We are a research institute for mine rescue. After a roof fall, rescue teams carry drilling gear and roof supports by hand through galleries that may hold firedamp. We need a remotely driven wheeled carrier that takes these loads to the accident while the crew stays back. We will build three a year for our own trials, so test staff must be able to open it, change it and repair it.

The floor is wet, stony and steep in places, with coal dust everywhere. The carrier travels in the cage and passes air doors. It must run without a trailing cable. The fresh-air base has mains power, compressed air, and nitrogen at 2 to 10 bar.

We have a general workshop and regular suppliers for castings, mouldings, machining, sheet metal, printing, welding, heat treatment, coating, electronics and industrial components.

| Need | Target or limit |
|---|---|
| Payload | 300 kg |
| Open load deck | at least 1,000 x 1,300 mm |
| Outside size, unladen | at most 1,300 wide, 2,300 long, 950 mm high |
| Empty mass | at most 650 kg |
| Ground clearance | at least 170 mm |
| Speed on the level | at least 0.65 m/s |
| Slopes, laden | climb 25°, hold on 30° |
| Running time | 2 h of mixed driving |
| Dust and water | IP54 |
| Firedamp | designed for Group I, category M2 |
| Outside surfaces under coal dust | at most 150 °C |
| Stopping | by hand at either end; within 1 s of losing the remote signal |
| Parts and outside work | at most 60,000 euro each |

## Design

**What the slope and the spot turn ask**

I aim at 490 kg empty. Adding up the pieces and catalogue weights points nearer 570 kg, so I check the loads at 870 kg laden.

Steered wheels are the first option. A 710 mm tyre, 205 wide, turned 25° reaches 355 sin 25° + 102.5 cos 25° = 243 mm from its centre. Within the 1,300 mm width, that leaves 1,300 - 4 x 243 = 328 mm for the hull, and each steered drive shaft needs a swivelling joint in the mud. I fix the wheels and steer by skidding. The tyres stand 42 mm from a 650 mm hull.

Turning on the spot then costs torque. With a 940 mm track and 1,140 mm wheelbase, each wheel needs 570/739 x 0.8 x 2,130 N x 0.355 m = 467 N m at a grip of 0.8. On a 25° slope, with the centre of gravity 0.6 m up, the lower pair carries three quarters of the weight. Each lower wheel needs about 433 N m at 490 kg empty and 477 N m at 570, before rolling resistance.

One motor a side with chains would be cheaper, but a broken chain disables a whole side. I use four equal drives. Each has a 1 kW brushless motor, 8 N m at 1,216 rpm, and a 60.8:1 gearbox. At 95% efficiency that is 460 N m rated and 650 peak at the wheel, at 20 rpm or 0.74 m/s.

A motor in line with the axle doesn't fit. Gearbox, motor, brake and encoder would take 166 + 268 = 434 mm, against 321 mm from wall to centreline. A helical-bevel gearbox lets the motor lie lengthwise, and the front and rear encoders end 134 mm apart.

The spring-applied brake gives 11 x 60.8 = 669 N m at the wheel. Holding 870 kg on 30° asks 609 N m of a lower wheel. The gearbox is rated 600 N m continuously, so the brake and the motor's peak load it about 1.1 times for short moments.

**The wheel joint**

There is no suspension, so the hull can rock onto two diagonal wheels. Each then carries 4.3 kN, and a side slip adds 3.4 kN at the tyre's radius. The bending moment at the outer cone's outer face is about 1.35 kN m, or 110 MPa in the 50 mm axle. The keyed 40 mm end, reckoned at its 35 mm core, sees 79 MPa of shear from the brake. These sums leave out the notches: fatigue at the sharp shoulder behind the outer cone and at both keyways must be worked out before release. I make the axle of 420 stainless, hardened, tempered and ground.

Two 30210 tapered rollers sit back to back, with the cones' outer faces 103.5 mm apart, in a turned C45 housing. The bearings take the wheel's loads, and the gearbox hangs on the axle by its hollow shaft. A 140 mm torque arm with a rubber bush holds the case, so the bush takes 669/0.14 = 4.8 kN and the gearbox isn't forced into line. Outside, a cassette seal works behind a turned mud shield. The hub sits on a 1:10 taper, and the wheel is a bought one with a conductive tyre.

**Firedamp against an openable hull**

A flameproof hull must survive about 10 bar. On the 540 x 790 mm hatch that is 427 kN, which no hand-opened cover holds. Flameproof cases for every motor, brake and contactor would add cost and weight. I fill one hull with nitrogen and keep ordinary industrial parts inside. At the 20 mbar proof pressure the same hatch carries 853 N, or 142 N on each of six knobs.

At the base, 120 l/min for 25 minutes gives 3,000 l, about six changes of the free volume. A 1.1 l, 300 bar cylinder then holds 5 mbar; I estimate four hours at a leak of 1 l/min. An intrinsically safe controller watches pressure and methane. When it trips, switches potted inside all five batteries open, the contactors drop and the brakes close. The stop-button circuits leave the hull through safety barriers.

**Energy and wiring**

Each wheel has its own 37 V, 16 Ah pack, fuse, isolator pole, contactor and controller. The four packs hold 2.37 kWh. One large battery would save connectors, but a 7 kg pack lifts out by its rope handles. Downhill, each controller burns surplus power in a 2.2 ohm resistor on the wall, up to 41.5²/2.2 = 783 W. It is a 500 W resistor, so a thermal switch at 130 °C stops the vehicle.

Power cables run short ways between the packs, the motors and the switchgear, which stands on two shelves above the motors. The long signal cables run in a bundle along each wall, through grommets in the portal frames, and none crosses a turning joint. One hose brings the outside pressure from a breather to the purge controller, and another takes it on to the regulator.

**A hull and rack for three a year**

Aluminium would save weight, but light alloy struck by rusty steel can ignite firedamp. A cast or moulded hull needs tooling that three a year can't repay. I use S355 sheet: 4 mm sides, a 3 mm floor and noses, and a 5 mm deck. Laser-cut tabs and turned pins locate most pieces, and the noses fit between the sides, so there is no welding jig. A 12 mm pad backs the wall at each axle. Its seat is machined after welding, because the weld pulls the wall out of true. The ends of the floor rise at 28°, since the nose reaches 90 mm past the tyres and would otherwise meet a steep bank first.

The load rack spans the tyres with 55 mm to spare. It is 304 tube, 40 x 50 mm with 2 mm walls and set upright, which needs no paint where loads scrape. Tube 35 mm square would save 5 kg and 15 mm of height, but all 300 kg set down on one bar's outer end would give it about 265 MPa and bend it. The larger tube sees about 143 MPa there, and 98 MPa with the load on the middle of the bar, over 640 mm between rail centres. The rails run on under the rim's end tubes and are welded to them, since those would otherwise hang 353 mm beyond the outer bars and couldn't carry heavy loads. The rack covers the top hatch, so eight toggle latches let it come off by hand.

**Building and opening it**

The floor, frames and left side plug together, and the right side, deck and noses close the hull. After welding, machining and painting, the bearing cartridges go in from outside. Each drive is lowered through the hatch by its eye, slid onto its axle and clamped. Fitted shelves, controls, gas supply and batteries follow, then covers, rack and wheels. For service the batteries come out through the same hatch. They and the shelf above a drive must come out before it, and at the front the nitrogen cylinder and its bracket too.

**Check**

- Payload, 300 kg: met, even with all of it on one bar's outer end: 2,943 N x 235 mm = 692 N m, or 143 MPa, where 304 yields at about 210. On the rim at the start of a corner, the end tube alone would see 2,943 N x 120 mm = 353 N m of twist as well, or 48 MPa of shear: 166 MPa together.
- Deck: met, 1,150 x 1,450 mm over the rim against 1,000 x 1,300. All 300 kg on the middle of an end tube gives 2,943 N x 640 mm / 4 = 471 N m, or 98 MPa. Each rail then carries 1,472 N at 57 mm beyond the deck's bend: 84 N m, or 17 MPa.
- Outside size: met, 1,150 x 2,030 x 820 mm over the stop boxes, where 1,300 x 2,300 x 950 is allowed.
- Mass: 490 to 570 kg by estimate, to be weighed.
- Clearance: 192 mm under the drain boss before the tyres sink; to be tested laden.
- Speed: 0.74 m/s at rated motor speed against 0.65, met.
- Climbing 25°: to be tested. The lower wheels are at their rated torque, and a heavy vehicle uses the overload range: 477 N m against 460 rated, before rolling resistance. How long the motors stand that without overheating must be worked out for the longest climb.
- Holding 30°: missed. New brakes have the torque, 669 against 609 N m, but that load just passes the gearbox's continuous rating, and the grip is unknown; a test must show at least tan 30° = 0.58. A tenth in hand is too little for brakes that wear: each must give 16 N m, or 973 at the wheel, with axle, torque arm and hand release worked out for that. It is 1.6 times the gearbox's rating, so its maker must allow such peaks, or a larger one must be found that fits, at some weight and cost.
- Running time: to be tested. Two hours allow 1.18 kW on average; full power empties the packs in half an hour.
- IP54: to be tested.
- Category M2: designed for it, not certified; type tests come on the first vehicle.
- Surface temperature: to be tested on the wall behind a resistor.
- Stopping: a button at each end drops all contactors and closes the brakes, met. The delay on signal loss is to be tested.
- Cost: not costed; quotes for parts and outside work must first be added up against the 60,000 euro. Ordinary parts in one nitrogen hull and jig-free sheet metal serve it.

Two weaknesses remain. Laden and rocking on one diagonal, a spot turn would need about 930 N m a wheel against a peak of 650, so it can stall; the driver turns in an arc or backs off first. Long steep descents must be driven slowly, or the resistors stop the vehicle until they cool. Both stay open. The first needs suspension, or motors, controllers and gearboxes for 930 N m; the second needs resistors that carry 783 W continuously, with the wall still within 150 °C. I have yet to ask you whether your crews could work within these limits instead.

The model that follows still has the 11 N m brakes. Please don't release it for building until they are changed, the gearbox is cleared for the new ones and the axle's fatigue is worked out.

design.py (build123d, millimetres) builds the pieces and their assembly, and ends with product, the parts list, where each made piece names the folder of its shop programs. Its other words: bodies: what moves as one, the first standing still; joins: how the copies of a body hold; joints: a tree, each at 0 in the pose drawn; loops: pins that close a linkage; couples: gears, screws, belts and cables; rolls: how it runs on the floor; cables: drawn only; order: each copy with the way it comes from, and how far; show: about six seconds of the product at work; along: threaded on before the wire is fixed; carries: the load of its use; yearly: how many are made in a year; spec: the ratings, loads, sizes and flows of such a product; drives: what moves each axis; tools: tool points with their payload; tolerances: datums, sizes and fits that matter, by piece. Part 1 of 4:

FILE: design.py
"""Mine rescue transport platform: a skid-steered carrier with four geared wheel drives. x is to the right, y forward."""

import math

from build123d import *


# Axes
TRACK, WHEELBASE = 940, 1140
TYRE_D, TYRE_W = 710, 205  # 28 x 8-14
AXLE_Y, AXLE_Z = WHEELBASE / 2, TYRE_D / 2
CORNERS = {"rear left": (-1, -1), "rear right": (1, -1), "front right": (1, 1), "front left": (-1, 1)}

# Hull; the front end repeats the rear
HULL_W, HULL_TOP = 650, 715
HULL_BOTTOM, BELLY_ANGLE = 200, 28
NOSE_Y, NOSE_Z, NOSE_R, SLOPE = 895, 436, 120, 30
SIDE_T, FLOOR_T, SHELL_T, DECK_T, FRAME_T, SHELF_T, PAD_T = 4, 3, 3, 5, 5, 5, 12
BEND_R, DECK_R = 8, 10  # inside radii of the hull's bends
DECK_END, SHELL_LAP = 287, 40  # the nose shell's seams: down the slope, and past the round on the belly
HATCH_W, HATCH_Y, WELL_Y, WELL_END, HATCH_R, WELL_R = 540, 395, 480, 252, 50, 20  # openings under the covers; the hull's twist loads the deck's corners
OUTER_X = HULL_W / 2
INNER_X = OUTER_X - SIDE_T
FLOOR_Z = HULL_BOTTOM + FLOOR_T

# Frames inside the hull
PAD_W, PAD_TOP, PAD_CLIP = 252, 175, 30
PAD_JIG = [(x, y) for x in (-100, 70) for y in (-90, 90)]  # the pad is held by them in the shop; the upper two then take its pins
PAD_SEAT_D, PAD_SEAT_DEEP, PAD_WINDOW = 194, 1, 204  # the housing's seat is faced in the welded hull, through a window in the side plate
PORTAL_Y, BULKHEAD_Y = AXLE_Y - PAD_W / 2, AXLE_Y + PAD_W / 2
PORTAL_LEG, PORTAL_BEAM = 48, 45
SHELF_Z, SHELF_X, SHELF_L, SHELF_FLANGE, LEDGE_Y = 485, 126, 780, 50, 850
SHELF_BOLTS, SHELF_PINS = [[(k * 120, SHELF_Z + 32) for k in row] for row in ((-3, -1, 1, 3), (-2, 2))]
WINDOW_D, WINDOW_PITCH = 170, 200
BEARER_W, BEARER_T, BEARER_L, BEARER_PIN_Y = 30, 10, 780, 372
TRUNK_X, TRUNK_Z, CLIP_YS = INNER_X - PORTAL_LEG / 2, 575, (-330, -130, 130, 330)  # the signal cables along each wall
DRAIN_D, DRAIN_NECK, DRAIN_L, DRAIN_THREAD = 24, 20, 11, 10

# Tabs and pins locate the hull's pieces without a jig; they are welded shut and ground flush outside
TAB_L, TAB_YS, BULKHEAD_TABS, PORTAL_TABS = 40, (-500, 0, 500), (260, 420), (260, 640)
PIN_D, PIN_L, WELD_PLAY = 9, SIDE_T + PAD_T, 0.2
PIN_HOLE, PIN_SLIP = 9.1, 9.5  # where a pin is welded in, and in what is hung on it

# Covers; a place on the slope is measured down from the crease
COVER_T = 2.5
GASKET_T, GASKET_SET = 5, 3.4  # closed-cell nitrile sponge, free and squeezed
BOSS_D, BOSS_NECK, BOSS_L, BOSS_TAP, BOSS_DRILL = 18, 14, 21, 14, 16  # blind bosses that stand through the deck and stop the covers
RIB_X, RIB_Y, RIB_T, RIB_H, RIB_CORNER = 260, 385, 3, 50, 25  # the frame under the top cover
COVER_W, APRON_W, COVER_SEAM, SEAM_GAP = 596, 636, 438, 2
COVER_STEP, COVER_END = 20, DECK_END
BOLT_PITCH, BOLT_ROW, BOLT_SIDE_PITCH = 102, 271, 94
WING_PITCH, WING_Y, KNOB_PITCH, KNOB_Y = 94, 458, 210, 418
SOCKET_X, SOCKET_S, ANTENNA_AT = 70, 194, (-54, 100)
SWITCH_AT, SWITCH_THREAD, SWITCH_BEZEL, SWITCH_DEEP = (-160, 130), 22, 6, 45  # the main switch in the front cover, IEC 60947-5-1
CELL_SOCKET_AT = (SWITCH_AT[0], SOCKET_S)  # the control battery's charging socket beside it
COVER_FACE = GASKET_SET + COVER_T
BOLT_SPOTS = [(k * BOLT_PITCH, BOLT_ROW) for k in (-3, -2, -1, 1, 2, 3)] + [(k * BOLT_PITCH, BOLT_ROW - n * BOLT_SIDE_PITCH) for k in (-3, 3) for n in (1, 2)]
WING_SPOTS = [(k * WING_PITCH, WING_Y) for k in range(-3, 4)]
KNOB_SPOTS = [(k * KNOB_PITCH, end * KNOB_Y) for end in (-1, 1) for k in (-1, 0, 1)]
APRON_KNOB = (0, BOLT_ROW)
FERRULE_HOLE, FERRULE_H = 9.5, 9  # the top cover's knobs stay in it, and it is lifted by them
STUD_L, STUD_IN = 25, 12  # the wing nuts' studs

# Lifting lugs
LUG_Y, LUG_Z, LUG_W, LUG_EYE, LUG_T = 785, 685, 80, 38, 12
LUG_L, LUG_PINS = 150, (-80, -130)  # below the eye

# Rack
RACK_W, RACK_L, RACK_R = 1150, 1450, 140
TUBE_WALL, TUBE_R, CROSS_BARS = 2, 3, 3
RAIL_W, RAIL_H, RAIL_L, RAIL_X = 40, 50, 1442, 320  # the rim and bars are of the same tube, set upright; the rails carry the rim's ends
RACK_Z = HULL_TOP + RAIL_H + RAIL_H / 2
BAR_PITCH = (RACK_L - RAIL_W) / (CROSS_BARS + 1)
VENT_D, VENT_AT = 4, 100  # weld vents on the underside
LOCATOR_X, LOCATOR_Y, LOCATOR_D, LOCATOR_HOLE, LOCATOR_H = 310, 530, 10, 12, 10  # pins that locate the rails
LATCH_YS = (-595, -185, 185, 595)
LATCH_SCREWS, LATCH_PAD, LATCH_PAD_T, LATCH_BASE_T = [(-20, 0), (20, 0)], (56, 36), 6, 3
HOOK_T, HOOK_REACH, HOOK_THROAT, HOOK_PRONG, HOOK_TAB, HOOK_TAB_Z = 8, 22, (11, -75), 7, 20, -60
LATCH_PIVOT, LATCH_CRANK, LATCH_PAST, LATCH_OPEN, LOOP_WIRE = (31, 13), 18, 4.5, 75, 5  # shut, the lever lies so many degrees past centre
RAIL_FACE = RAIL_X + RAIL_W / 2 - OUTER_X
BUTTON_BOX, BUTTON_DEEP, BUTTON_HOLES, BUTTON_SEAT, BUTTON_PLATE_T = 64, 48, 48, 36, 5
BUTTON_X, BUTTON_Z, BUTTON_TILT = -28, 779, 30

# Bearing cartridge; z runs outward from the side plate
BEARING_BORE, BEARING_D, BEARING_T, CUP_W, CONE_W = 50, 90, 21.75, 17, 20  # ISO 355, 30210
CUP_SEATS = (32, 92)
BEARING_BACKS = (CUP_SEATS[0] - BEARING_T, CUP_SEATS[1] + BEARING_T)
SPACER_D, SPACER_WALL, SPACER_L = 58, 3.5, BEARING_BACKS[1] - BEARING_BACKS[0] - 2 * CONE_W  # ground to suit each pair, for 0.02 to 0.06 of end play
SPIGOT_D, SPIGOT_PLAY, SPIGOT_L, SEAT_Z = 120, 0.1, SIDE_T + PAD_T, -SIDE_T - PAD_SEAT_DEEP
FLANGE_D, FLANGE_T, FLANGE_PCD, FLANGE_SCREWS = 190, 15, 150, 6
FLANGE_Z = SEAT_Z + FLANGE_T
HOUSING_D, HOUSING_ROOT, HOUSING_L, HOUSING_BORE, GREASE_Z = 108, 126, 132, 82, 50
SEAL_D, SEAL_W, SEAL_Z, SEAL_RING_W = 95, 10, 2, 20  # inboard: DIN 3760, 60 x 95 x 10, on a hardened ring
CASSETTE_W, CASSETTE_Z, CASSETTE_TRACK = 13, 118, 72  # outboard: a seal that runs on its own sleeve
ORING_BORE, ORING_CORD, GROOVE_W, GROOVE_DEEP = 170, 3, 4, 2.3  # outside the screws, which have bonded seals under their heads
BONDED_T = 1.5
COLLAR_D, COLLAR_END = 60, 134
SHIELD_D, SHIELD_T, SHIELD_SKIRT, SHIELD_GAP = 116, 4, 12, 1  # its skirt makes a labyrinth with the housing's nose
HUB_BORE, HUB_TAPER, HUB_D, HUB_L, HUB_FLANGE_D, HUB_FLANGE_T, HUB_FACE = 50, 1 / 10, 76, 64, 172, 12, 44  # DIN 1448; drawn up with 80 kN, the taper alone holds 1400 N m
PILOT_D, STUD_PCD, STUD_HOLE, STUDS = 94, 140, 15, 5  # wheel face: 5 x 140, M14 x 1.5
HUB_Z = COLLAR_END + SHIELD_T + 2
HUB_NUT_D, HUB_NUT_PITCH, HUB_NUT_H, HUB_WASHER_T, AXLE_TIP = 30, 2, 30, 10, 247
LOCKNUT_PITCH, LOCKNUT_T, TAB_WASHER_T, LOCK_THREAD = 1.5, 11, 1.25, (-26, -9.5)  # DIN 981 KM10, DIN 5406 MB10
LOCK_Z = BEARING_BACKS[0] - SEAL_RING_W - TAB_WASHER_T
TAB_SLOT = (6, 2.5, -41, -6)  # width, depth, from, to
DRIVE_KEY, HUB_KEY = (12, 8, 5, 110), (12, 8, 5, 50)  # DIN 6885 A: width, height, depth in the shaft, length
CLAMP_D, CLAMP_W, CLAMP_SCREW = 60, 15, (6, 25)  # the slit collar that keeps the gearbox on; its screw looks up
NECK_D, WAIST_D, CENTRE_D = 47, 49, 6
WHEEL_Z = TRACK / 2 - OUTER_X

# Gearbox, about its hollow shaft, with y toward the motor
DRIVE_X, DRIVE_BORE, SLEEVE_D, SLEEVE_L = 205, 40, 55, 166
CASE_W, CASE_WALL, CASE_FACE, CASE_PILOT, CASE_PCD = 124, 7, 78, 95, 125
STAGES = (3.2, 3.8, 5)  # helical, bevel, helical: 60.8 in all
PINION_R = (10, 14, 15)
WHEEL_R = [r * i for r, i in zip(PINION_R, STAGES)]
LAY_DROP = PINION_R[0] + WHEEL_R[0]
LAY_Y = math.sqrt((PINION_R[2] + WHEEL_R[2]) ** 2 - LAY_DROP**2)
MOTOR_Y, MESH_GAP, SET_SCREW_Y = 235, 0.2, 208
EYE_AT = (170, 82)  # the lifting eye, over the whole drive's centre of gravity
ARM_L, ARM_T, ARM_RING, ARM_EYE, BUSH_D, BUSH_L, ARM_BOLT_HOLE = 140, 12, 148, 64, 40, 40, 16.5
DRIVE_Z = DRIVE_X - OUTER_X
CLAMP_Z, AXLE_SHOULDER = DRIVE_Z - SLEEVE_L / 2 - CLAMP_W, DRIVE_Z + SLEEVE_L / 2
AXLE_END = CLAMP_Z - 3
DRIVE_KEY_Z, HUB_KEY_Z = DRIVE_Z + 10, HUB_Z + HUB_L / 2 - 1

# Motor, brake and encoder; z runs from the flange to the tail
MOTOR_FLANGE, MOTOR_PCD, MOTOR_SPIGOT, MOTOR_SHAFT, MOTOR_FLANGE_T = 160, 130, 110, 19, 10  # IEC 60072 FF130
MOTOR_D, MOTOR_FINS, MOTOR_L, STATOR_D, ROTOR_D, STACK = 112, 134, 190, 102, 64, (42, 142)
BRAKE_D, BRAKE_L, BRAKE_PCD, ENCODER_L, ENCODER_PCD = 130, 52, 112, 26, 62
POWER_SOCKET, HALL_SOCKET, BRAKE_GLAND, ENCODER_GLAND = (0, 104, 140), (0, 104, 166), (16, 78, 232), (-10, 36, 256)  # the top of each outlet
POWER_PLUG, HALL_PLUG, PLUG_GRIP = (20, 26, 44), (12, 14, 40), 8  # socket's and plug's diameter, and the plug's height over the socket
BRAKE_TORQUE = 11  # N m: 670 at the wheel, no more than the motor's peak asks of the gearing; the four hold the laden vehicle on 30 degrees while they are new
LEVER_Z, LEVER_L, LEVER_SWING = 15, 104, 8  # the brake's hand release

# Controls in each side plate, between the wheels
ISOLATOR_Z, ISOLATOR_W, ISOLATOR_DEEP, ISOLATOR_THREAD, ISOLATOR_FLAT, ISOLATOR_NECK = 626, 72, 66, 63, 30, 10
ISOLATOR_POLES, ISOLATOR_AUX, ISOLATOR_REACH = [(z, -59) for z in (18, -18)], (0, -28), 40  # terminals as (up, out), and how far they reach along the wall
RELEASE_Z, RELEASE_STROKE, RELEASE_ROD, RELEASE_WIRES = AXLE_Z + LEVER_L, 15, 40, 3

# Wheel
RIM_R, RIM_LIP_R, RIM_W, RIM_T, RIM_WELL_R, DISC_T = 177.4, 195, 152, 3, 158, 5  # ETRTO 14 x 6
TREAD_ROWS, TREAD_DEEP, CROWN_DROP, BELT, BLOCK_L, BLOCK_POINT = 24, 17, 24, 37, 50, 7
WALL_RIBS, WALL_RIB_D = (246, 258, 270), 6  # round the tyre's sidewalls
TREAD_BLOCKS = [(2, 35, 6, 22), (39, 68, 30, 34), (72, 106, 30, 14)]  # from and to across the tread, and the lead of each side

# Batteries
PACK_W, PACK_L, PACK_H, PACK_X, PACK_Y, PACK_POLES, PACK_PLUG_X = 100, 260, 160, 50.25, 195, 24, 36
HANDLE_X, HANDLE_L, HANDLE_H, HANDLE_ROPE = 22, 130, 55, 6
TRAY_T, TRAY_R, TRAY_H, TRAY_SCREW_Y = 2, 2, 40, 90
TRAY_PLAY, LINER = GASKET_T - 0.5, (180, 26)  # strips of the gaskets' sponge, barely squeezed, guide the batteries and let them lift out
CELL_PLAY, CELL_PAD = GASKET_SET, (56, 20)
TRAY_X, TRAY_Y = PACK_X + PACK_W / 2 + TRAY_PLAY, PACK_L / 2 + TRAY_PLAY
MAT_T, MAT_SET = 8, 5.5  # sponge: it presses each battery into its strap with about 750 N
STRAP_W, STRAP_T, STRAP_FOOT, STRAP_PAD_T = 30, 3, 24, 2
TRAY_Z = FLOOR_Z + BEARER_T
PACK_Z = TRAY_Z + TRAY_T + MAT_SET
STRAP_SPAN = PACK_L + 2 * (TRAY_PLAY + TRAY_T + 1)
STRAP_HOLE, STRAP_H = STRAP_SPAN / 2 + STRAP_FOOT - 9, PACK_Z + PACK_H + STRAP_PAD_T - TRAY_Z
CELL_L, CELL_W, CELL_H, CELL_Y = 151, 95, 65, 765  # the control battery lies on its side
CELL_SPAN, CELL_ROOM, CELL_LIP, CELL_PLUG_X = CELL_L + 2 * CELL_PLAY, CELL_H + CELL_PLAY, 30, 50
CELL_HOLE = CELL_SPAN / 2 + STRAP_FOOT - 9

# Switchgear on the shelves
LANE, TERMINAL_Z, SIGNAL_Z, FOOT_T = 54, 25, 58, 4
CONTROLLER_Y, CONTROLLER_L, CONTROLLER_H, CONTROLLER_POLE, CONTROLLER_SOCKET, SWITCH_Y, SWITCH_L = 308, 140, 72, 36, -36, 126, 64
CONTROLLER_HOLES = [(x, y) for x in (-58, 58) for y in (-55, 55)]
SWITCH_HOLES = [(0, -44), (0, 44)]
SIGNAL_XS, PLUG_L = (-27, -9, 9, 27), 12
GROMMET_YS, LEAD_GROMMET_X = (97, 185), 262
SHELF_GROMMET, PORTAL_GROMMET, HOOD_GROMMET, LEAD_GROMMET = 56, 28, 16, 16
POWER_X, POWER_Y, POWER_W, POWER_STANDOFF = 215, 36, 60, 16  # a power board for each wheel; its plugs stand in one row, so that it suits all four
POWER_PLUGS = {"controller": -37, "charger": -22, "battery": -5, "brake": 11, "contactor": 30, "safety": 50}
RESISTOR_L, RESISTOR_W, RESISTOR_T, RESISTOR_Y, RESISTOR_Z, RESISTOR_HOLES = 335, 60, 30, 215, 250, (-155, 155)  # braking resistors, low on the walls
RESISTOR_TRIP = 130  # deg C at which a resistor's thermal switch opens; the wall behind it may reach 150 under coal dust, IEC 60079-0
WALL_SEAL_T = 1

# Controls on the rear ledge
BOARD_L, BOARD_W, BOARD_T, BOARD_R, BOARD_INSET, BOARD_PITCH, STANDOFF_L = 140, 80, 1.6, 3, 5, 150, 10
CONTROLS_X, CONTROLS_Y, RECEIVER_X, RELAY_X, RELAY_PLUG = -15, 768, 225, -235, (13, 50, 46)
PLATE_L, PLATE_W, HOOD_SPAN, HOOD_H = 368, 110, 316, 62
BOARD_HOLES, POWER_HOLES = [[(x * (BOARD_L / 2 - BOARD_INSET), y * (wide / 2 - BOARD_INSET)) for x in (-1, 1) for y in (-1, 1)] for wide in (BOARD_W, POWER_W)]
HOOD_HOLES = [(x * (HOOD_SPAN / 2 + STRAP_FOOT - 9), y * 35) for x in (-1, 1) for y in (-1, 1)]
RECEIVER_HOLES = [(0, -50), (0, 50)]
SAFETY_X, CONTROL_X = CONTROLS_X - BOARD_PITCH / 2, CONTROLS_X + BOARD_PITCH / 2
BOARD_Z, PLUG_ROW = SHELF_Z + STANDOFF_L, 31
WHEEL_PLUGS = dict(zip(("rear right", "front right", "front left", "rear left"), [(x, -PLUG_ROW) for x in (-45, -15, 15, 45)]))
SAFETY_PLUGS = {"supply": (-45, PLUG_ROW), "front stop": (-5, PLUG_ROW), "rear stop": (-SOCKET_X - SAFETY_X, PLUG_ROW), "link": (46, PLUG_ROW),
                "relay": (-63, 0), "right release": (60, -10), "left release": (64, 10)}
CONTROL_PLUGS = {"link": (-46, PLUG_ROW), "radio": (46, PLUG_ROW)}
CONTROL_VOLTS, LINK_PINS = 12.8, ("+12V", "GND", "RETURN", "RUN", "AUX1", "AUX2", "AUX3", "AUX4")
HOOD_EYE = (-SOCKET_X - CONTROLS_X, PLUG_ROW)

# Protection against firedamp: nitrogen keeps the hull above the outside pressure, IEC 60079-2
HOLD_MBAR, LOW_MBAR, RELIEF_MBAR, PROOF_MBAR, TRIP_PERCENT = 5, 2, 10, 20, 2
PURGE_FLOW, PURGE_MBAR, PURGE_MINUTES = 120, 12, 25  # l/min; the hull reaches this pressure only while the purge flows through the relief valve
VALVE_AT, METHANE_AT, FITTING_DEEP = (300, 660), (-SWITCH_AT[0], SWITCH_AT[1]), 20  # a valve in each side plate and the methane head in the front cover, in 22 mm holes
BOTTLE_D, BOTTLE_L, BOTTLE_OFF, BOTTLE_Z = 90, 260, 56, 213  # the cylinder stands behind the front bulkhead
OUTLET_Z, OUTLET_REACH, OUTLET_THREAD, OUTLET_L = 300, 34, 30, 14  # DIN 477-5, W30 x 2
DOME_Z, DOME_D, DOME_H = 75, 70, 30  # the regulator's diaphragm
BRACKET_W, BRACKET_T, BAND_W, BAND_ZS = 40, 3, 20, (55, 180)
BRACKET_HOLES = [(0, z - BOTTLE_Z) for z in (232, 446)]
BARRIER_AT, BARRIER_W, BARRIER_HOLES = (105, 446), 24, [(-35, 0), (35, 0)]  # on each bulkhead, in the lead of that end's stop button
BARRIER_PORTS, BARRIER_PORT_Z = {"button": -15, "board": 15}, 10
MONITOR_H, PORT_D, PORT_H = 60, 10, 8
MONITOR_PORTS = {"regulator": (-16, -20), "packs": (16, -20), "head": (-16, 20), "cell": (0, 20), "breather": (16, 20)}
PILOT_Y = 100  # each traction battery has two sockets for the pilot line, well away from its power plug
PEG_D, PEG_HOLE = 6, 6.5
BRACKET_PEGS, BARRIER_PEGS, MONITOR_PEGS = [(13, z) for _, z in BRACKET_HOLES], [(-18, 0), (18, 0)], [(0, -25), (0, 25)]

CLEAR = {3: 3.4, 4: 4.5, 5: 5.5, 6: 6.6, 8: 9, 10: 11, 12: 13.5, 16: 17.5}  # ISO 273, medium
LOW = (Align.CENTER, Align.CENTER, Align.MIN)


def way(degrees):
    return Vector(math.cos(math.radians(degrees)), math.sin(math.radians(degrees)))


# The hull's outline in (y, z), front half
NOSE_TOP = Vector(NOSE_Y, NOSE_Z) + way(90 - SLOPE) * NOSE_R
NOSE_UNDER = Vector(NOSE_Y, NOSE_Z) + way(BELLY_ANGLE - 90) * NOSE_R
CREASE = NOSE_TOP - way(-SLOPE) * ((HULL_TOP - NOSE_TOP.Y) / way(SLOPE).Y)
KNEE = NOSE_UNDER - way(BELLY_ANGLE) * ((NOSE_UNDER.Y - HULL_BOTTOM) / way(BELLY_ANGLE).Y)
NOSE_TIP = NOSE_TOP + way(-SLOPE) * (NOSE_R / math.tan(math.radians((SLOPE + BELLY_ANGLE) / 2)))
DECK_SEAM, BELLY_SEAM = CREASE + way(-SLOPE) * DECK_END, NOSE_UNDER - way(BELLY_ANGLE) * SHELL_LAP
DECK_PLANE = Plane.XY.offset(HULL_TOP)
WALL_PLANE = Plane.YZ.offset(OUTER_X)
SLOPE_PLANE = Plane((0, CREASE.X, HULL_TOP), x_dir=(1, 0, 0), z_dir=(0, way(SLOPE).Y, way(SLOPE).X))
BULKHEAD_PLANE = Plane.XZ.offset(-BULKHEAD_Y)
ENDS = [Rot(0, 0, 180), Rot(0, 0, 0)]  # rear, front
SIDES = ENDS  # left, right


def flipped(point):
    return Vector(-point.X, point.Y)


def bent_section(points, thick, radius, plane):
    """The section of a bent sheet: one face runs through the points, the metal lies to their right, radius is inside each bend."""
    points = [Vector(p) for p in points]
    runs = [(b - a).normalized() for a, b in zip(points, points[1:])]
    rights = [Vector(r.Y, -r.X) for r in runs]
    mitres = [rights[0], *[(a + b) / (1 + a.dot(b)) for a, b in zip(rights, rights[1:])], rights[-1]]
    backs = [p + m * thick for p, m in zip(points, mitres)]
    with BuildSketch(plane) as section:
        with BuildLine():
            Polyline(*points, *backs[::-1], close=True)
        make_face()
        for face, back, before, after in zip(points[1:], backs[1:], runs, runs[1:]):
            inner, outer = (face, back) if before.cross(after).Z > 0 else (back, face)
            fillet(section.vertices().sort_by_distance(inner)[0], radius)
            fillet(section.vertices().sort_by_distance(outer)[0], radius + thick)
    return section.sketch


def half_section(steps):
    """The half section of a round piece about z, from its corners as (diameter, z)."""
    with BuildSketch(Plane.XZ) as section:
        with BuildLine():
            Polyline(*[(d / 2, z) for d, z in steps], close=True)
        make_face()
    return section.sketch


def tube_section(wide, high, plane):
    with BuildSketch(plane) as section:
        RectangleRounded(wide, high, TUBE_R)
        RectangleRounded(wide - 2 * TUBE_WALL, high - 2 * TUBE_WALL, TUBE_R - TUBE_WALL, mode=Mode.SUBTRACT)
    return section.sketch


def circle_of(diameter, count, start=0):
    return [(p.X, p.Y) for p in (way(start + 360 * k / count) * (diameter / 2) for k in range(count))]


def on(plane, spots):
    return [plane.location * Pos(*spot) for spot in spots]


FLANGE_SPOTS = circle_of(FLANGE_PCD, FLANGE_SCREWS, 30)
CASE_SPOTS = circle_of(CASE_PCD, 6, 30)
STUD_SPOTS = circle_of(STUD_PCD, STUDS, 180)
MOTOR_SPOTS = circle_of(MOTOR_PCD, 4, 45)
BRAKE_SPOTS = circle_of(BRAKE_PCD, 3, -90)
ENCODER_SPOTS = circle_of(ENCODER_PCD, 2)
BUTTON_SPOTS = [(x * BUTTON_HOLES / 2, y * BUTTON_HOLES / 2) for x in (-1, 1) for y in (-1, 1)]
TRAY_SPOTS = [(x * PACK_X, y * TRAY_SCREW_Y) for x in (-1, 1) for y in (-1, 1)]
BOLT_PLACES = [end * at for end in ENDS for at in on(SLOPE_PLANE, BOLT_SPOTS)]
STUD_PLACES = [end * at for end in ENDS for at in on(DECK_PLANE, WING_SPOTS)]
KNOB_PLACES = on(DECK_PLANE, KNOB_SPOTS) + [end * at for end in ENDS for at in on(SLOPE_PLANE, [APRON_KNOB])]
LOCATOR_PLACES = on(DECK_PLANE, [(x * LOCATOR_X, y * LOCATOR_Y) for x in (-1, 1) for y in (-1, 1)])
WALL_BOLTS = SHELF_BOLTS + [(end * RESISTOR_Y + y, RESISTOR_Z) for end in (-1, 1) for y in RESISTOR_HOLES]
WALL_PINS = SHELF_PINS + [(end * AXLE_Y + y, AXLE_Z + x) for end in (-1, 1) for x, y in PAD_JIG[2:]]
LUG_PIN_SPOTS = [(end * LUG_Y, LUG_Z + z) for end in (-1, 1) for z in LUG_PINS]
FLOOR_PINS = [(side * PACK_X, end * BEARER_PIN_Y) for side in (-1, 1) for end in (-1, 1)]
BRACKET_SEAT, BARRIER_SEAT = on(BULKHEAD_PLANE, [(0, BOTTLE_Z), BARRIER_AT])
MONITOR_SEAT = Pos(RECEIVER_X, CONTROLS_Y, SHELF_Z)
BEARER_SPOTS = [(0, end * PACK_Y + side * y) for end in (-1, 1) for side in (-1, 1) for y in (TRAY_SCREW_Y, STRAP_HOLE)]


# Hull


def make_side_plate():
    with BuildPart() as plate:
        with BuildSketch() as outline:
            corners = [(KNEE, BEND_R + FLOOR_T), (NOSE_TIP, NOSE_R), (CREASE, DECK_R + DECK_T)]
            corners += [(flipped(p), r) for p, r in corners[::-1]]
            Polygon(*[p for p, _ in corners], align=None)
            for at, radius in corners:
                fillet(outline.vertices().sort_by_distance(at)[0], radius)
            for edge, thick in ((HULL_BOTTOM, FLOOR_T), (HULL_TOP, DECK_T)):
                with Locations(*[(y, edge) for y in TAB_YS]):
                    Rectangle(TAB_L + WELD_PLAY, 2 * thick, mode=Mode.SUBTRACT)
            for y, heights in ((BULKHEAD_Y + FRAME_T / 2, BULKHEAD_TABS), (PORTAL_Y - FRAME_T / 2, PORTAL_TABS)):
                with Locations(*[(end * y, z) for end in (-1, 1) for z in heights]):
                    Rectangle(FRAME_T + WELD_PLAY, TAB_L + WELD_PLAY, mode=Mode.SUBTRACT)
            with Locations(*[(y, HULL_TOP + HOOK_TAB_Z) for y in LATCH_YS]):
                Rectangle(HOOK_T + WELD_PLAY, HOOK_TAB + WELD_PLAY, mode=Mode.SUBTRACT)
        extrude(amount=SIDE_T)
        with Locations((-AXLE_Y, AXLE_Z), (AXLE_Y, AXLE_Z)):
            Hole(PAD_WINDOW / 2)
            with Locations((0, ARM_L)):
                Hole(CLEAR[16] / 2)
        with Locations(*WALL_PINS):
            Hole(PIN_HOLE / 2)
        with Locations(*LUG_PIN_SPOTS):
            Hole(PIN_SLIP / 2)
        with Locations(*WALL_BOLTS):
            Hole(7 / 2)
        with Locations((0, RELEASE_Z), VALVE_AT):
            Hole((SWITCH_THREAD + 0.3) / 2)
        extrude(Pos(0, ISOLATOR_Z) * isolator_neck(0.25), SIDE_T, mode=Mode.SUBTRACT)
    return plate.part


def isolator_neck(play=0):
    """Its flat keeps the isolator from turning in the wall."""
    with BuildSketch() as neck:
        Circle(ISOLATOR_THREAD / 2 + play)
        split(bisect_by=Plane.XZ.offset(-ISOLATOR_FLAT - play))
    return neck.sketch


def tabs(plane, places):
    """Strips across the hull, whose ends go through the side plates."""
    with BuildSketch(plane) as strips:
        with Locations(*[(0, place) for place in places]):
            Rectangle(HULL_W, TAB_L)
    return strips.sketch


def make_floor():
    with BuildPart() as floor:
        extrude(bent_section([BELLY_SEAM, KNEE, flipped(KNEE), flipped(BELLY_SEAM)], FLOOR_T, BEND_R, Plane.YZ), INNER_X, both=True)
        extrude(tabs(Plane.XY.offset(HULL_BOTTOM), TAB_YS), FLOOR_T)
        with Locations(*FLOOR_PINS):
            Hole(PIN_HOLE / 2)
        Hole((DRAIN_NECK + WELD_PLAY) / 2)
    return floor.part


def make_nose_shell():
    with BuildPart() as shell:
        extrude(bent_section([DECK_SEAM, NOSE_TIP, BELLY_SEAM], SHELL_T, NOSE_R - SHELL_T, Plane.YZ), INNER_X, both=True)
    return shell.part


def end_opening():
    """The opening under an end cover, which runs over the crease."""
    with BuildPart() as opening:
        for plane, start, end, rounded, radius in ((DECK_PLANE, WELL_Y, CREASE.X + 10, 0, HATCH_R), (SLOPE_PLANE, -10, WELL_END, -1, WELL_R)):
            with BuildSketch(plane) as outline:
                with Locations((0, (start + end) / 2)):
                    Rectangle(HATCH_W, end - start)
                fillet(outline.vertices().group_by(Axis.Y)[rounded], radius)
            extrude(amount=20, both=True)
    return opening.part


def make_deck():
    opening = end_opening()
    with BuildPart() as deck:
        extrude(bent_section([flipped(DECK_SEAM), flipped(CREASE), CREASE, DECK_SEAM], DECK_T, DECK_R, Plane.YZ), INNER_X, both=True)
        extrude(tabs(DECK_PLANE, TAB_YS), -DECK_T)
        with BuildSketch(DECK_PLANE):
            RectangleRounded(HATCH_W, 2 * HATCH_Y, HATCH_R)
        extrude(amount=-DECK_T, mode=Mode.SUBTRACT)
        add([end * opening for end in ENDS], mode=Mode.SUBTRACT)
        with Locations(*BOLT_PLACES, *STUD_PLACES, *KNOB_PLACES):
            Hole((BOSS_NECK + WELD_PLAY) / 2, DECK_T)
        with Locations(*LOCATOR_PLACES):
            Hole((LOCATOR_D + WELD_PLAY) / 2, DECK_T)
    return deck.part


BOSS_OUTSIDE = [(BOSS_NECK - 1, 0), (BOSS_NECK, -0.5), (BOSS_NECK, -GASKET_SET - DECK_T), (BOSS_D, -GASKET_SET - DECK_T), (BOSS_D, -BOSS_L)]
LOCATOR_OUTSIDE = [(LOCATOR_D - 4, LOCATOR_H), (LOCATOR_D, LOCATOR_H - 4), (LOCATOR_D, -DECK_T - 3)]
PIN_OUTSIDE = [(PIN_D - 3, PIN_L), (PIN_D, PIN_L - 1.5), (PIN_D, 0)]
DRAIN_OUTSIDE = [(DRAIN_NECK - 1, 0), (DRAIN_NECK, -0.5), (DRAIN_NECK, -FLOOR_T), (DRAIN_D, -FLOOR_T), (DRAIN_D, -DRAIN_L)]


def boss(d, core):
    """Welded all round under the deck, so that no thread leads into the hull; the cover seats on z = 0."""
    point = core / 2 / math.tan(math.radians(59))
    with BuildPart() as post:
        revolve(half_section(BOSS_OUTSIDE + [(0, -BOSS_L), (0, -BOSS_DRILL - point), (core, -BOSS_DRILL), (core, -BOSS_TAP), (d, -BOSS_TAP), (d, 0)]), Axis.Z)
    return post.part


def make_bolt_boss():
    return boss(8, 6.8)  # M8


def make_knob_boss():
    return boss(6, 5)  # M6, for the knobs and the wing nuts' studs


def make_rack_pin():
    with BuildPart() as pin:
        revolve(half_section([(0, LOCATOR_H), *LOCATOR_OUTSIDE, (0, LOCATOR_OUTSIDE[-1][1])]), Axis.Z)
    return pin.part


def make_locating_pin():
    with BuildPart() as pin:
        revolve(half_section([(0, PIN_L), *PIN_OUTSIDE, (0, 0)]), Axis.Z)
    return pin.part


def make_drain_boss():
    """Welded in from below, flush with the floor's inside."""
    with BuildPart() as drain:
        revolve(half_section([(DRAIN_THREAD, 0), *DRAIN_OUTSIDE, (DRAIN_THREAD, -DRAIN_L)]), Axis.Z)  # M10
    return drain.part


def make_bulkhead():
    """Stiffens the drive pads; its ledge carries the controls at the rear, and their battery and the purge controller at the front."""
    with BuildPart() as wall:
        extrude(bent_section([(BULKHEAD_Y, FLOOR_Z), (BULKHEAD_Y, SHELF_Z), (LEDGE_Y, SHELF_Z)], FRAME_T, BEND_R, Plane.YZ), INNER_X, both=True)
        extrude(tabs(BULKHEAD_PLANE, BULKHEAD_TABS), -FRAME_T)
        with BuildSketch(BULKHEAD_PLANE):
            with Locations((0, (FLOOR_Z + SHELF_Z) / 2 - FRAME_T)), GridLocations(WINDOW_PITCH, 1, 3, 1):
                Circle(WINDOW_D / 2)
        extrude(amount=-FRAME_T, mode=Mode.SUBTRACT)
        spots = [(CONTROLS_X + x, CONTROLS_Y + y) for x, y in HOOD_HOLES] + [(at + x, CONTROLS_Y + y) for at in (RECEIVER_X, RELAY_X) for x, y in RECEIVER_HOLES]
        with Locations(*on(Plane.XY.offset(SHELF_Z), spots + [(-CELL_HOLE, CELL_Y), (CELL_HOLE, CELL_Y)])):
            Hole(5 / 2, FRAME_T)  # M5
        for seat, screws, spots in ((BRACKET_SEAT, BRACKET_HOLES, BRACKET_PEGS), (BARRIER_SEAT, BARRIER_HOLES, BARRIER_PEGS)):
            with Locations(seat), Locations(*screws):
                Hole(5 / 2, FRAME_T)  # M5
            with Locations(seat), Locations(*spots):
                Hole(PEG_HOLE / 2, FRAME_T)
        with Locations(MONITOR_SEAT), Locations(*MONITOR_PEGS):
            Hole(PEG_HOLE / 2, FRAME_T)
    return wall.part


def make_portal():
    high = HULL_TOP - DECK_T - FLOOR_Z
    with BuildPart() as portal:
        with BuildSketch() as outline:
            Rectangle(2 * INNER_X, high, align=(Align.CENTER, Align.MIN))
            add(tabs(Plane.XY, [z - FLOOR_Z for z in PORTAL_TABS]))
            Rectangle(2 * (INNER_X - PORTAL_LEG), high - PORTAL_BEAM, align=(Align.CENTER, Align.MIN), mode=Mode.SUBTRACT)
            fillet(outline.vertices().group_by(Axis.Y)[-2], 30)
        extrude(amount=FRAME_T)
        with Locations((-TRUNK_X, TRUNK_Z - FLOOR_Z), (TRUNK_X, TRUNK_Z - FLOOR_Z)):
            Hole(PORTAL_GROMMET / 2)
    return portal.part


def make_shelf():
    """Carries one side's switchgear over the motors. It hangs on two pins while it is bolted to the side plate, which takes the controllers' heat."""
    spots = []
    for end in (-1, 1):
        spots += [(DRIVE_X + x, end * CONTROLLER_Y + y) for x, y in CONTROLLER_HOLES]
        spots += [(DRIVE_X + lane + x, end * SWITCH_Y + y) for lane in (-LANE, LANE) for x, y in SWITCH_HOLES]
    flange = Plane.YZ.offset(INNER_X).location * Pos(0, -SHELF_Z)
    with BuildPart() as shelf:
        extrude(bent_section([(SHELF_X, 0), (INNER_X - SHELF_T, 0), (INNER_X - SHELF_T, SHELF_FLANGE)], SHELF_T, BEND_R, Plane.XZ), SHELF_L / 2, both=True)
        with Locations(*spots):
            Hole(5 / 2)  # M5
        with Locations(*[(POWER_X + x, end * POWER_Y + y) for end in (-1, 1) for x, y in POWER_HOLES]):
            Hole(4.2 / 2)  # clinch standoffs
        with Locations(*[(DRIVE_X, end * y) for end in (-1, 1) for y in GROMMET_YS]):
            Hole(SHELF_GROMMET / 2)
        with Locations((LEAD_GROMMET_X, 0)):
            Hole(LEAD_GROMMET / 2)
        with Locations(flange), Locations(*SHELF_BOLTS):
            Hole(6 / 2, SHELF_T)  # M6
        with Locations(flange), Locations(*SHELF_PINS):
            Hole(PIN_SLIP / 2, SHELF_T)
    return shelf.part


def pad_blank():
    """Doubles the side plate round an axle; x is up."""
    low, shoulder, half = FLOOR_Z - AXLE_Z, SHELF_Z - AXLE_Z - 40, PAD_W / 2
    edge = [(low, half - PAD_CLIP), (low + PAD_CLIP, half), (shoulder, half), (PAD_TOP, PAD_CLIP)]
    with BuildPart() as pad:
        with BuildSketch():
            Polygon(*[(x, -y) for x, y in edge], *edge[::-1], align=None)
        extrude(amount=PAD_T)
        Hole(SPIGOT_D / 2)
        with Locations(*FLANGE_SPOTS):
            Hole(12 / 2)  # M12
        with Locations((ARM_L, 0)):
            Hole(ARM_BOLT_HOLE / 2)
        with Locations(*PAD_JIG):
            Hole(PIN_SLIP / 2)
    return pad.part


def make_drive_pad():
    with BuildPart() as pad:
        add(pad_blank())
        with Locations((0, 0, PAD_T)):
            Hole(PAD_SEAT_D / 2, PAD_SEAT_DEEP)
    return pad.part


def make_tray_bearer():
    with BuildPart() as bar:
        Box(BEARER_W, BEARER_L, BEARER_T, align=LOW)
        with Locations(*BEARER_SPOTS):
            Hole(6 / 2)  # M6
        with Locations((0, -BEARER_PIN_Y), (0, BEARER_PIN_Y)):
            Hole(PIN_SLIP / 2)
    return bar.part


def make_lifting_lug():
    with BuildPart() as lug:
        with BuildSketch() as outline:
            Rectangle(LUG_W, LUG_L, align=(Align.CENTER, Align.MAX))
            fillet(outline.vertices().group_by(Axis.Y)[0], 15)
            Circle(LUG_W / 2)
        extrude(amount=LUG_T)
        Hole(LUG_EYE / 2)
        with Locations(*[(0, y) for y in LUG_PINS]):
            Hole(PIN_HOLE / 2)
    return lug.part


# Covers


def top_sheet(thick, hole):
    with BuildPart() as sheet:
        with BuildSketch():
            RectangleRounded(COVER_W, 2 * COVER_SEAM - SEAM_GAP, 4)
        extrude(amount=thick)
        with Locations(*KNOB_SPOTS):
            Hole(hole / 2)
    return sheet.part


def make_top_cover():
    return top_sheet(COVER_T, FERRULE_HOLE)


def make_cover_rib():
    """Two make the frame that carries the knobs' pull to the cover's long edges."""
    half = [(0, RIB_Y), (RIB_X - RIB_CORNER, RIB_Y), (RIB_X, RIB_Y - RIB_CORNER)]
    with BuildPart() as rib:
        extrude(bent_section(half + [(x, -y) for x, y in half[::-1]], RIB_T, BEND_R, Plane.XY), RIB_H, dir=(0, 0, -1))
    return rib.part


def make_top_gasket():
    with BuildPart() as gasket:
        add(top_sheet(GASKET_T, BOSS_NECK + 0.5))
        with BuildSketch():
            RectangleRounded(HATCH_W, 2 * HATCH_Y, HATCH_R)
        extrude(amount=GASKET_T, mode=Mode.SUBTRACT)
    return gasket.part


def end_sheet(lift, thick, knob_hole, bolt_hole):
    """A sheet that lies lift above the deck: level between the rails, then wider down the slope."""
    high = lift + thick
    line = [(COVER_SEAM + SEAM_GAP / 2, HULL_TOP + high), CREASE + Vector(high * math.tan(math.radians(SLOPE / 2)), high), CREASE + way(-SLOPE) * COVER_END + way(90 - SLOPE) * high]
    with BuildPart() as sheet:
        extrude(bent_section(line, thick, DECK_R + DECK_T + lift, Plane.YZ), APRON_W / 2, both=True)
        with BuildSketch(SLOPE_PLANE):
            with Locations((-APRON_W / 2, COVER_STEP), (APRON_W / 2, COVER_STEP)):
                Rectangle(APRON_W - COVER_W, COVER_END, align=(Align.CENTER, Align.MAX))
        extrude(amount=200, both=True, mode=Mode.SUBTRACT)
        with Locations(*on(DECK_PLANE, WING_SPOTS), *on(SLOPE_PLANE, [APRON_KNOB])):
            Hole(knob_hole / 2, 10)
        with Locations(*on(SLOPE_PLANE, BOLT_SPOTS)):
            Hole(bolt_hole / 2, 10)
    return sheet.part


def make_rear_cover():
    with BuildPart() as cover:
        add(end_sheet(GASKET_SET, COVER_T, 7.5, 10))
        with Locations(*on(SLOPE_PLANE, [(-SOCKET_X, SOCKET_S), (SOCKET_X, SOCKET_S)])):
            Hole(16.4 / 2, 10)  # M16 panel sockets
        with Locations(*on(SLOPE_PLANE, [ANTENNA_AT])):
            Hole(8.4 / 2, 10)  # the antenna at the rear, the breather at the front
    return cover.part


def make_front_cover():
    with BuildPart() as cover:
        add(make_rear_cover())
        with Locations(*on(SLOPE_PLANE, [SWITCH_AT, METHANE_AT])):
            Hole((SWITCH_THREAD + 0.3) / 2, 10)
        with Locations(*on(SLOPE_PLANE, [CELL_SOCKET_AT])):
            Hole(16.4 / 2, 10)
    return cover.part


def make_end_gasket():
    with BuildPart() as gasket:
        add(end_sheet(0, GASKET_T, BOSS_NECK + 0.5, BOSS_NECK + 0.5))
        add(end_opening(), mode=Mode.SUBTRACT)
    return gasket.part


# Rack


def make_rack_bow():
    """Half of the rack's rim; the two halves meet at the middle cross bar."""
    x, y = (RACK_W - RAIL_W) / 2, (RACK_L - RAIL_W) / 2
    with BuildPart() as bow:
        with BuildLine() as path:
            FilletPolyline((x, 0), (x, y), (-x, y), (-x, 0), radius=RACK_R - RAIL_W / 2)
        sweep(tube_section(RAIL_W, RAIL_H, Plane((x, 0, 0), x_dir=(1, 0, 0), z_dir=(0, 1, 0))), path.wire())
        with Locations((x, VENT_AT, -RAIL_H / 2)):
            Hole(VENT_D / 2, 2 * TUBE_WALL)
    return bow.part


def make_cross_bar():
    with BuildPart() as bar:
        extrude(tube_section(RAIL_W, RAIL_H, Plane.YZ), RACK_W / 2 - RAIL_W, both=True)
        with Locations((0, 0, -RAIL_H / 2)):
            Hole(VENT_D / 2, 2 * TUBE_WALL)
    return bar.part


def make_rail():
    with BuildPart() as rail:
        extrude(tube_section(RAIL_W, RAIL_H, Plane.XZ), RAIL_L / 2, both=True)
        with Locations(*[(LOCATOR_X - RAIL_X, end * LOCATOR_Y, -RAIL_H / 2) for end in (-1, 1)]):
            Hole(LOCATOR_HOLE / 2, 2 * TUBE_WALL)
    return rail.part


def make_latch_hook():
    """x is out from the side plate, y up from the hull's top; the throat opens downward."""
    x, y = HOOK_THROAT
    with BuildPart() as hook:
        with BuildSketch() as outline:
            Polygon((0, y - HOOK_PRONG), (HOOK_REACH, y - HOOK_PRONG), (HOOK_REACH, y + 16), (0, y + 38), align=None)
            fillet(outline.vertices().group_by(Axis.X)[-1], 5)
            with Locations((0, HOOK_TAB_Z)):
                Rectangle(SIDE_T, HOOK_TAB, align=(Align.MAX, Align.CENTER))
            with Locations((x, y + LOOP_WIRE / 2 - HOOK_REACH / 2)):
                SlotOverall(HOOK_REACH, LOOP_WIRE + 1, rotation=90, mode=Mode.SUBTRACT)
        extrude(amount=HOOK_T / 2, both=True)
    return hook.part


def make_latch_pad():
    with BuildPart() as pad:
        with BuildSketch():
            RectangleRounded(*LATCH_PAD, 4)
        extrude(amount=LATCH_PAD_T)
        with Locations(*LATCH_SCREWS):
            Hole(5 / 2)  # M5
    return pad.part


def make_button_plate():
    with BuildPart() as plate:
        with BuildSketch():
            RectangleRounded(BUTTON_BOX - 2, BUTTON_BOX - 2, 6)
        extrude(amount=BUTTON_PLATE_T)
        with Locations(*BUTTON_SPOTS):
            Hole(4 / 2)  # M4
    return plate.part


# Wheel joint

SPIGOT, CUP_BORE = SPIGOT_D - SPIGOT_PLAY, BEARING_D - 0.03  # P7
HOUSING_INNER = [(SPIGOT - 2, -SPIGOT_L), (SPIGOT, 1 - SPIGOT_L), (SPIGOT, SEAT_Z), (FLANGE_D - 2, SEAT_Z), (FLANGE_D, SEAT_Z + 1)]
HOUSING_OUTER = [(HOUSING_D - 2, HOUSING_L), (HOUSING_D, HOUSING_L - 1), (HOUSING_D, FLANGE_Z + 25), (HOUSING_ROOT, FLANGE_Z), (FLANGE_D - 2, FLANGE_Z), (FLANGE_D, FLANGE_Z - 1)]

def housing_bore(mouth, seal, cup):
    """From one end of the housing inward: the seal's seat, then the cup's."""
    step = math.copysign(1, cup - mouth)
    return [(SEAL_D + 2, mouth), (SEAL_D, mouth + step), (SEAL_D, seal), (CUP_BORE + 2, seal), (CUP_BORE, seal + step), (CUP_BORE, cup), (HOUSING_BORE, cup)]


HOUSING_INNER_BORE, HOUSING_OUTER_BORE = housing_bore(-SPIGOT_L, SEAL_Z, CUP_SEATS[0]), housing_bore(HOUSING_L, CASSETTE_Z, CUP_SEATS[1])


def make_bearing_housing():
    with BuildPart() as housing:
        revolve(half_section(HOUSING_INNER + HOUSING_OUTER[::-1] + HOUSING_OUTER_BORE + HOUSING_INNER_BORE[::-1]), Axis.Z)
        with Locations(*FLANGE_SPOTS):
            Hole(CLEAR[12] / 2)
        with BuildSketch(Plane.XY.offset(SEAT_Z)):
            Circle(ORING_BORE / 2 + GROOVE_W)
            Circle(ORING_BORE / 2, mode=Mode.SUBTRACT)
        extrude(amount=GROOVE_DEEP, mode=Mode.SUBTRACT)
        with Locations(Plane.YZ), Locations((0, GREASE_Z)):
            Hole(6 / 2)  # M6: the grease nipple above, the relief valve below
    return housing.part


def taper(z):
    """The diameter of the hub's seat, z along the hub."""
    return HUB_BORE - z * HUB_TAPER


DRIVE_SEAT, CONE_SEAT, SLIDING_SEAT, SHIELD_SEAT = DRIVE_BORE - 0.02, BEARING_BORE + 0.02, BEARING_BORE - 0.01, HUB_BORE + 0.04  # g6, m6, h6, r6
HUB_SEAT_L = HUB_L - 2
HUB_SEAT = [(taper(HUB_SEAT_L - 1), HUB_Z + HUB_SEAT_L - 1), (SHIELD_SEAT, HUB_Z - (SHIELD_SEAT - HUB_BORE) / HUB_TAPER)]
HUB_KEY_R = round(taper(HUB_KEY_Z - HUB_Z)) / 2
LOCK_RELIEF, TIP_RELIEF = (47.6, LOCK_THREAD[1], LOCK_THREAD[1] + 4), (27, HUB_Z + HUB_SEAT_L, HUB_Z + HUB_SEAT_L + 5)  # diameter, from, to
CONE_SEATS = [(LOCK_RELIEF[2], CUP_SEATS[0] + 2), (CUP_SEATS[1] - 2, BEARING_BACKS[1])]  # the outer cone passes freely over the inner seat, and is pressed on its own only
AXLE_INBOARD = [(DRIVE_SEAT - 4, AXLE_END), (DRIVE_SEAT, AXLE_END + 2), (DRIVE_SEAT, AXLE_SHOULDER), (NECK_D, AXLE_SHOULDER), (NECK_D, LOCK_THREAD[0]),
                (BEARING_BORE, LOCK_THREAD[0] + 1.5), (BEARING_BORE, LOCK_RELIEF[1]), (LOCK_RELIEF[0], LOCK_RELIEF[1]), (LOCK_RELIEF[0], LOCK_RELIEF[2]),
                (SLIDING_SEAT, CONE_SEATS[0][0]), (SLIDING_SEAT, CONE_SEATS[0][1]), (WAIST_D, CONE_SEATS[0][1] + 3), (WAIST_D, CONE_SEATS[1][0] - 3), (CONE_SEAT, CONE_SEATS[1][0]),
                (CONE_SEAT, CONE_SEATS[1][1]), (COLLAR_D - 1, CONE_SEATS[1][1]), (COLLAR_D, CONE_SEATS[1][1] + 0.5)]
AXLE_OUTBOARD = [(HUB_NUT_D - 3, AXLE_TIP), (HUB_NUT_D, AXLE_TIP - 1.5), (HUB_NUT_D, TIP_RELIEF[2]), (TIP_RELIEF[0], TIP_RELIEF[2]), (TIP_RELIEF[0], TIP_RELIEF[1]),
                 (HUB_SEAT[0][0] - 2, TIP_RELIEF[1]), *HUB_SEAT, (SHIELD_SEAT, COLLAR_END), (COLLAR_D - 2, COLLAR_END), (COLLAR_D, COLLAR_END - 2)]
AXLE_SLOTS = [(DRIVE_KEY[0], DRIVE_BORE / 2 - DRIVE_KEY[2], DRIVE_KEY_Z, DRIVE_KEY[3]), (HUB_KEY[0], HUB_KEY_R - HUB_KEY[2], HUB_KEY_Z, HUB_KEY[3]),
              (TAB_SLOT[0], BEARING_BORE / 2 - TAB_SLOT[1], (TAB_SLOT[2] + TAB_SLOT[3]) / 2, TAB_SLOT[3] - TAB_SLOT[2])]  # width, floor, middle, length


def make_axle():
    centre = CENTRE_D / (2 * math.tan(math.radians(30)))  # DIN 332
    with BuildPart() as axle:
        revolve(half_section([(0, AXLE_END + centre), (CENTRE_D, AXLE_END), *AXLE_INBOARD, *AXLE_OUTBOARD[::-1], (CENTRE_D, AXLE_TIP), (0, AXLE_TIP - centre)]), Axis.Z)
        for wide, floor, middle, length in AXLE_SLOTS:
            with BuildSketch(Plane.YZ.offset(floor)):
                with Locations((0, middle)):
                    SlotOverall(length, wide, rotation=90)
            extrude(amount=10, mode=Mode.SUBTRACT)
    return axle.part


HUB_BACK = [(HUB_D - 2, 0), (HUB_D, 1), (HUB_D, HUB_FACE - HUB_FLANGE_T - 8), (HUB_D + 16, HUB_FACE - HUB_FLANGE_T), (HUB_FLANGE_D - 2, HUB_FACE - HUB_FLANGE_T), (HUB_FLANGE_D, HUB_FACE - HUB_FLANGE_T + 1)]
HUB_FRONT = [(PILOT_D - 2.1, HUB_L), (PILOT_D - 0.1, HUB_L - 1), (PILOT_D - 0.1, HUB_FACE), (HUB_FLANGE_D - 2, HUB_FACE), (HUB_FLANGE_D, HUB_FACE - 1)]
HUB_INSIDE = [(taper(1) + 2, 0), (taper(1), 1), (taper(HUB_L), HUB_L)]
HUB_KEYWAY = HUB_KEY_R + 3.3


def make_hub():
    with BuildPart() as hub:
        revolve(half_section(HUB_BACK + HUB_FRONT[::-1] + HUB_INSIDE[::-1]), Axis.Z)
        Box(HUB_KEYWAY, HUB_KEY[0], HUB_L, align=(Align.MIN, Align.CENTER, Align.MIN), mode=Mode.SUBTRACT)
        with Locations(*STUD_SPOTS):
            Hole(STUD_HOLE / 2)
    return hub.part


def ring(bore, outside, thick):
    with BuildPart() as disc:
        Cylinder(outside / 2, thick, align=LOW)
        Hole(bore / 2)
    return disc.part


def make_cone_spacer():
    return ring(SPACER_D - 2 * SPACER_WALL, SPACER_D, SPACER_L)


SKIRT_BORE = HOUSING_D + 2 * SHIELD_GAP
SHIELD_OUTSIDE = [(SHIELD_D - 1, -SHIELD_SKIRT), (SHIELD_D, 0.5 - SHIELD_SKIRT), (SHIELD_D, SHIELD_T)]
SHIELD_INSIDE = [(SKIRT_BORE + 1, -SHIELD_SKIRT), (SKIRT_BORE, 0.5 - SHIELD_SKIRT), (SKIRT_BORE, 0), (HUB_BORE + 1, 0), (HUB_BORE, 0.5), (HUB_BORE, SHIELD_T)]


def make_mud_shield():
    """Pressed on against the axle's collar, at z = 0."""
    with BuildPart() as shield:
        revolve(half_section(SHIELD_OUTSIDE + SHIELD_INSIDE[::-1]), Axis.Z)
    return shield.part


def make_torque_arm():
    """Screwed to the gearbox, and hung on the hull by a rubber bush; x is up."""
    side = way(math.degrees(math.acos((ARM_RING - ARM_EYE) / 2 / ARM_L)))
    foot, head = side * (ARM_RING / 2), Vector(ARM_L, 0) + side * (ARM_EYE / 2)
    with BuildPart() as arm:
        with BuildSketch():
            with BuildLine():
                Line(foot, head)
                ThreePointArc(head, (ARM_L + ARM_EYE / 2, 0), (head.X, -head.Y))
                Line((head.X, -head.Y), (foot.X, -foot.Y))
                ThreePointArc((foot.X, -foot.Y), (-ARM_RING / 2, 0), foot)
            make_face()
        extrude(amount=ARM_T)
        Hole(CASE_PILOT / 2)
        with Locations(*CASE_SPOTS):
            Hole(CLEAR[10] / 2)
        with Locations((ARM_L, 0)):
            Hole(BUSH_D / 2)
    return arm.part


# Battery and board holders


def make_battery_tray():
    with BuildPart() as tray:
        for half, across, plane in ((TRAY_X, TRAY_Y, Plane.XZ), (TRAY_Y, TRAY_X, Plane.YZ)):
            extrude(bent_section([(-half, TRAY_H), (-half, TRAY_T), (half, TRAY_T), (half, TRAY_H)], TRAY_T, TRAY_R, plane), across - TRAY_R - 3, both=True)
        with Locations(*TRAY_SPOTS):
            Hole(7.5 / 2)
    return tray.part


def make_battery_mat():
    with BuildPart() as mat:
        with BuildSketch():
            RectangleRounded(2 * PACK_X + PACK_W - 6, PACK_L - 6, 8)
        extrude(amount=MAT_T)
        with Locations(*TRAY_SPOTS):
            Hole(8)
    return mat.part


def hat(span, high, wide, spots, screw, thick=TRAY_T):
    """A strap or hood of hat section along x, span and high inside."""
    x, top = span / 2 + thick, high + thick
    foot = span / 2 + STRAP_FOOT
    with BuildPart() as sheet:
        extrude(bent_section([(-foot, thick), (-x, thick), (-x, top), (x, top), (x, thick), (foot, thick)], thick, thick, Plane.XZ), wide / 2, both=True)
        with Locations(*spots):
            Hole(CLEAR[screw] / 2)
    return sheet.part


def make_battery_strap():
    return hat(STRAP_SPAN, STRAP_H, STRAP_W, [(-STRAP_HOLE, 0), (STRAP_HOLE, 0)], 6, STRAP_T)


def make_strap_pad():
    with BuildPart() as pad:
        Box(PACK_L - 10, STRAP_W, STRAP_PAD_T, align=LOW)
    return pad.part


def make_control_battery_pad():
    with BuildPart() as pad:
        Box(*CELL_PAD, GASKET_T, align=LOW)
    return pad.part


def make_tray_liner():
    with BuildPart() as liner:
        Box(*LINER, GASKET_T, align=LOW)
    return liner.part


def make_control_battery_strap():
    """Its two lips keep the battery from sliding out sideways."""
    y, top = CELL_W / 2 + CELL_PLAY + TRAY_T, CELL_ROOM + TRAY_T
    with BuildPart() as strap:
        add(hat(CELL_SPAN, CELL_ROOM, 2 * STRAP_W, [(-CELL_HOLE, 0), (CELL_HOLE, 0)], 5))
        extrude(bent_section([(-y, top - CELL_LIP), (-y, top), (y, top), (y, top - CELL_LIP)], TRAY_T, TRAY_R, Plane.YZ), STRAP_W, both=True)
    return strap.part


def make_board_hood():
    with BuildPart() as hood:
        add(hat(HOOD_SPAN, HOOD_H, PLATE_W, HOOD_HOLES, 5))
        with Locations(HOOD_EYE):
            Hole(HOOD_GROMMET / 2)
    return hood.part


def make_board_plate():
    with BuildPart() as plate:
        with BuildSketch():
            RectangleRounded(PLATE_L, PLATE_W, 4)
        extrude(amount=TRAY_T)
        with Locations(*HOOD_HOLES):
            Hole(CLEAR[5] / 2)
        with GridLocations(BOARD_PITCH, 1, 2, 1), Locations(*BOARD_HOLES):
            Hole(4.2 / 2)  # clinch standoffs
    return plate.part


def bare_board(wide, holes):
    with BuildPart() as board:
        with BuildSketch():
            RectangleRounded(BOARD_L, wide, BOARD_R)
        extrude(amount=BOARD_T)
        with Locations(*holes):
            Hole(3.2 / 2)
    return board.part


def make_control_board():
    return bare_board(BOARD_W, BOARD_HOLES)


def make_safety_board():
    return bare_board(BOARD_W, BOARD_HOLES)


def make_power_board():
    return bare_board(POWER_W, POWER_HOLES)


# Bought: wheel


def tread_block(z0, z1, t0, t1):
    """A pointed block on +x, between z0 and z1; its top follows the crown."""
    crown, half, foot = TYRE_D / 2, TYRE_W / 2, TYRE_D / 2 - TREAD_DEEP
    skew, h, middle = (t1 - t0) / 2, BLOCK_L / 2, (z0 + z1) / 2
    with BuildPart() as block:
        with BuildSketch(Plane.YZ.offset(RIM_LIP_R)):
            Polygon((h - skew, z0), (h + BLOCK_POINT, middle), (h + skew, z1), (skew - h, z1), (-h - BLOCK_POINT, middle), (-h - skew, z0), align=None)
        extrude(amount=crown)
        if z1 < BELT:
            revolve(half_section([(2 * foot - 12, 0), (TYRE_D, 0), (TYRE_D, BELT), (2 * foot - 12, BELT)]).rotate(Axis.Z, -45), Axis.Z, 90, mode=Mode.INTERSECT)
        else:
            with BuildSketch(Plane.XZ):
                with BuildLine():
                    Polyline((crown - 1.5, BELT), (crown - 5, 70), (crown - 14, half - 4), (crown - CROWN_DROP, half), (foot - CROWN_DROP - 24, half), (foot - CROWN_DROP - 24, half - 11),
                             (foot - CROWN_DROP - 5, 88), (foot - 14, 67), (foot - 6, BELT), close=True)
                make_face()
            extrude(amount=BLOCK_L, both=True, mode=Mode.INTERSECT)
    return block.part.rotate(Axis.Z, math.degrees((t0 + t1) / 2 / crown))
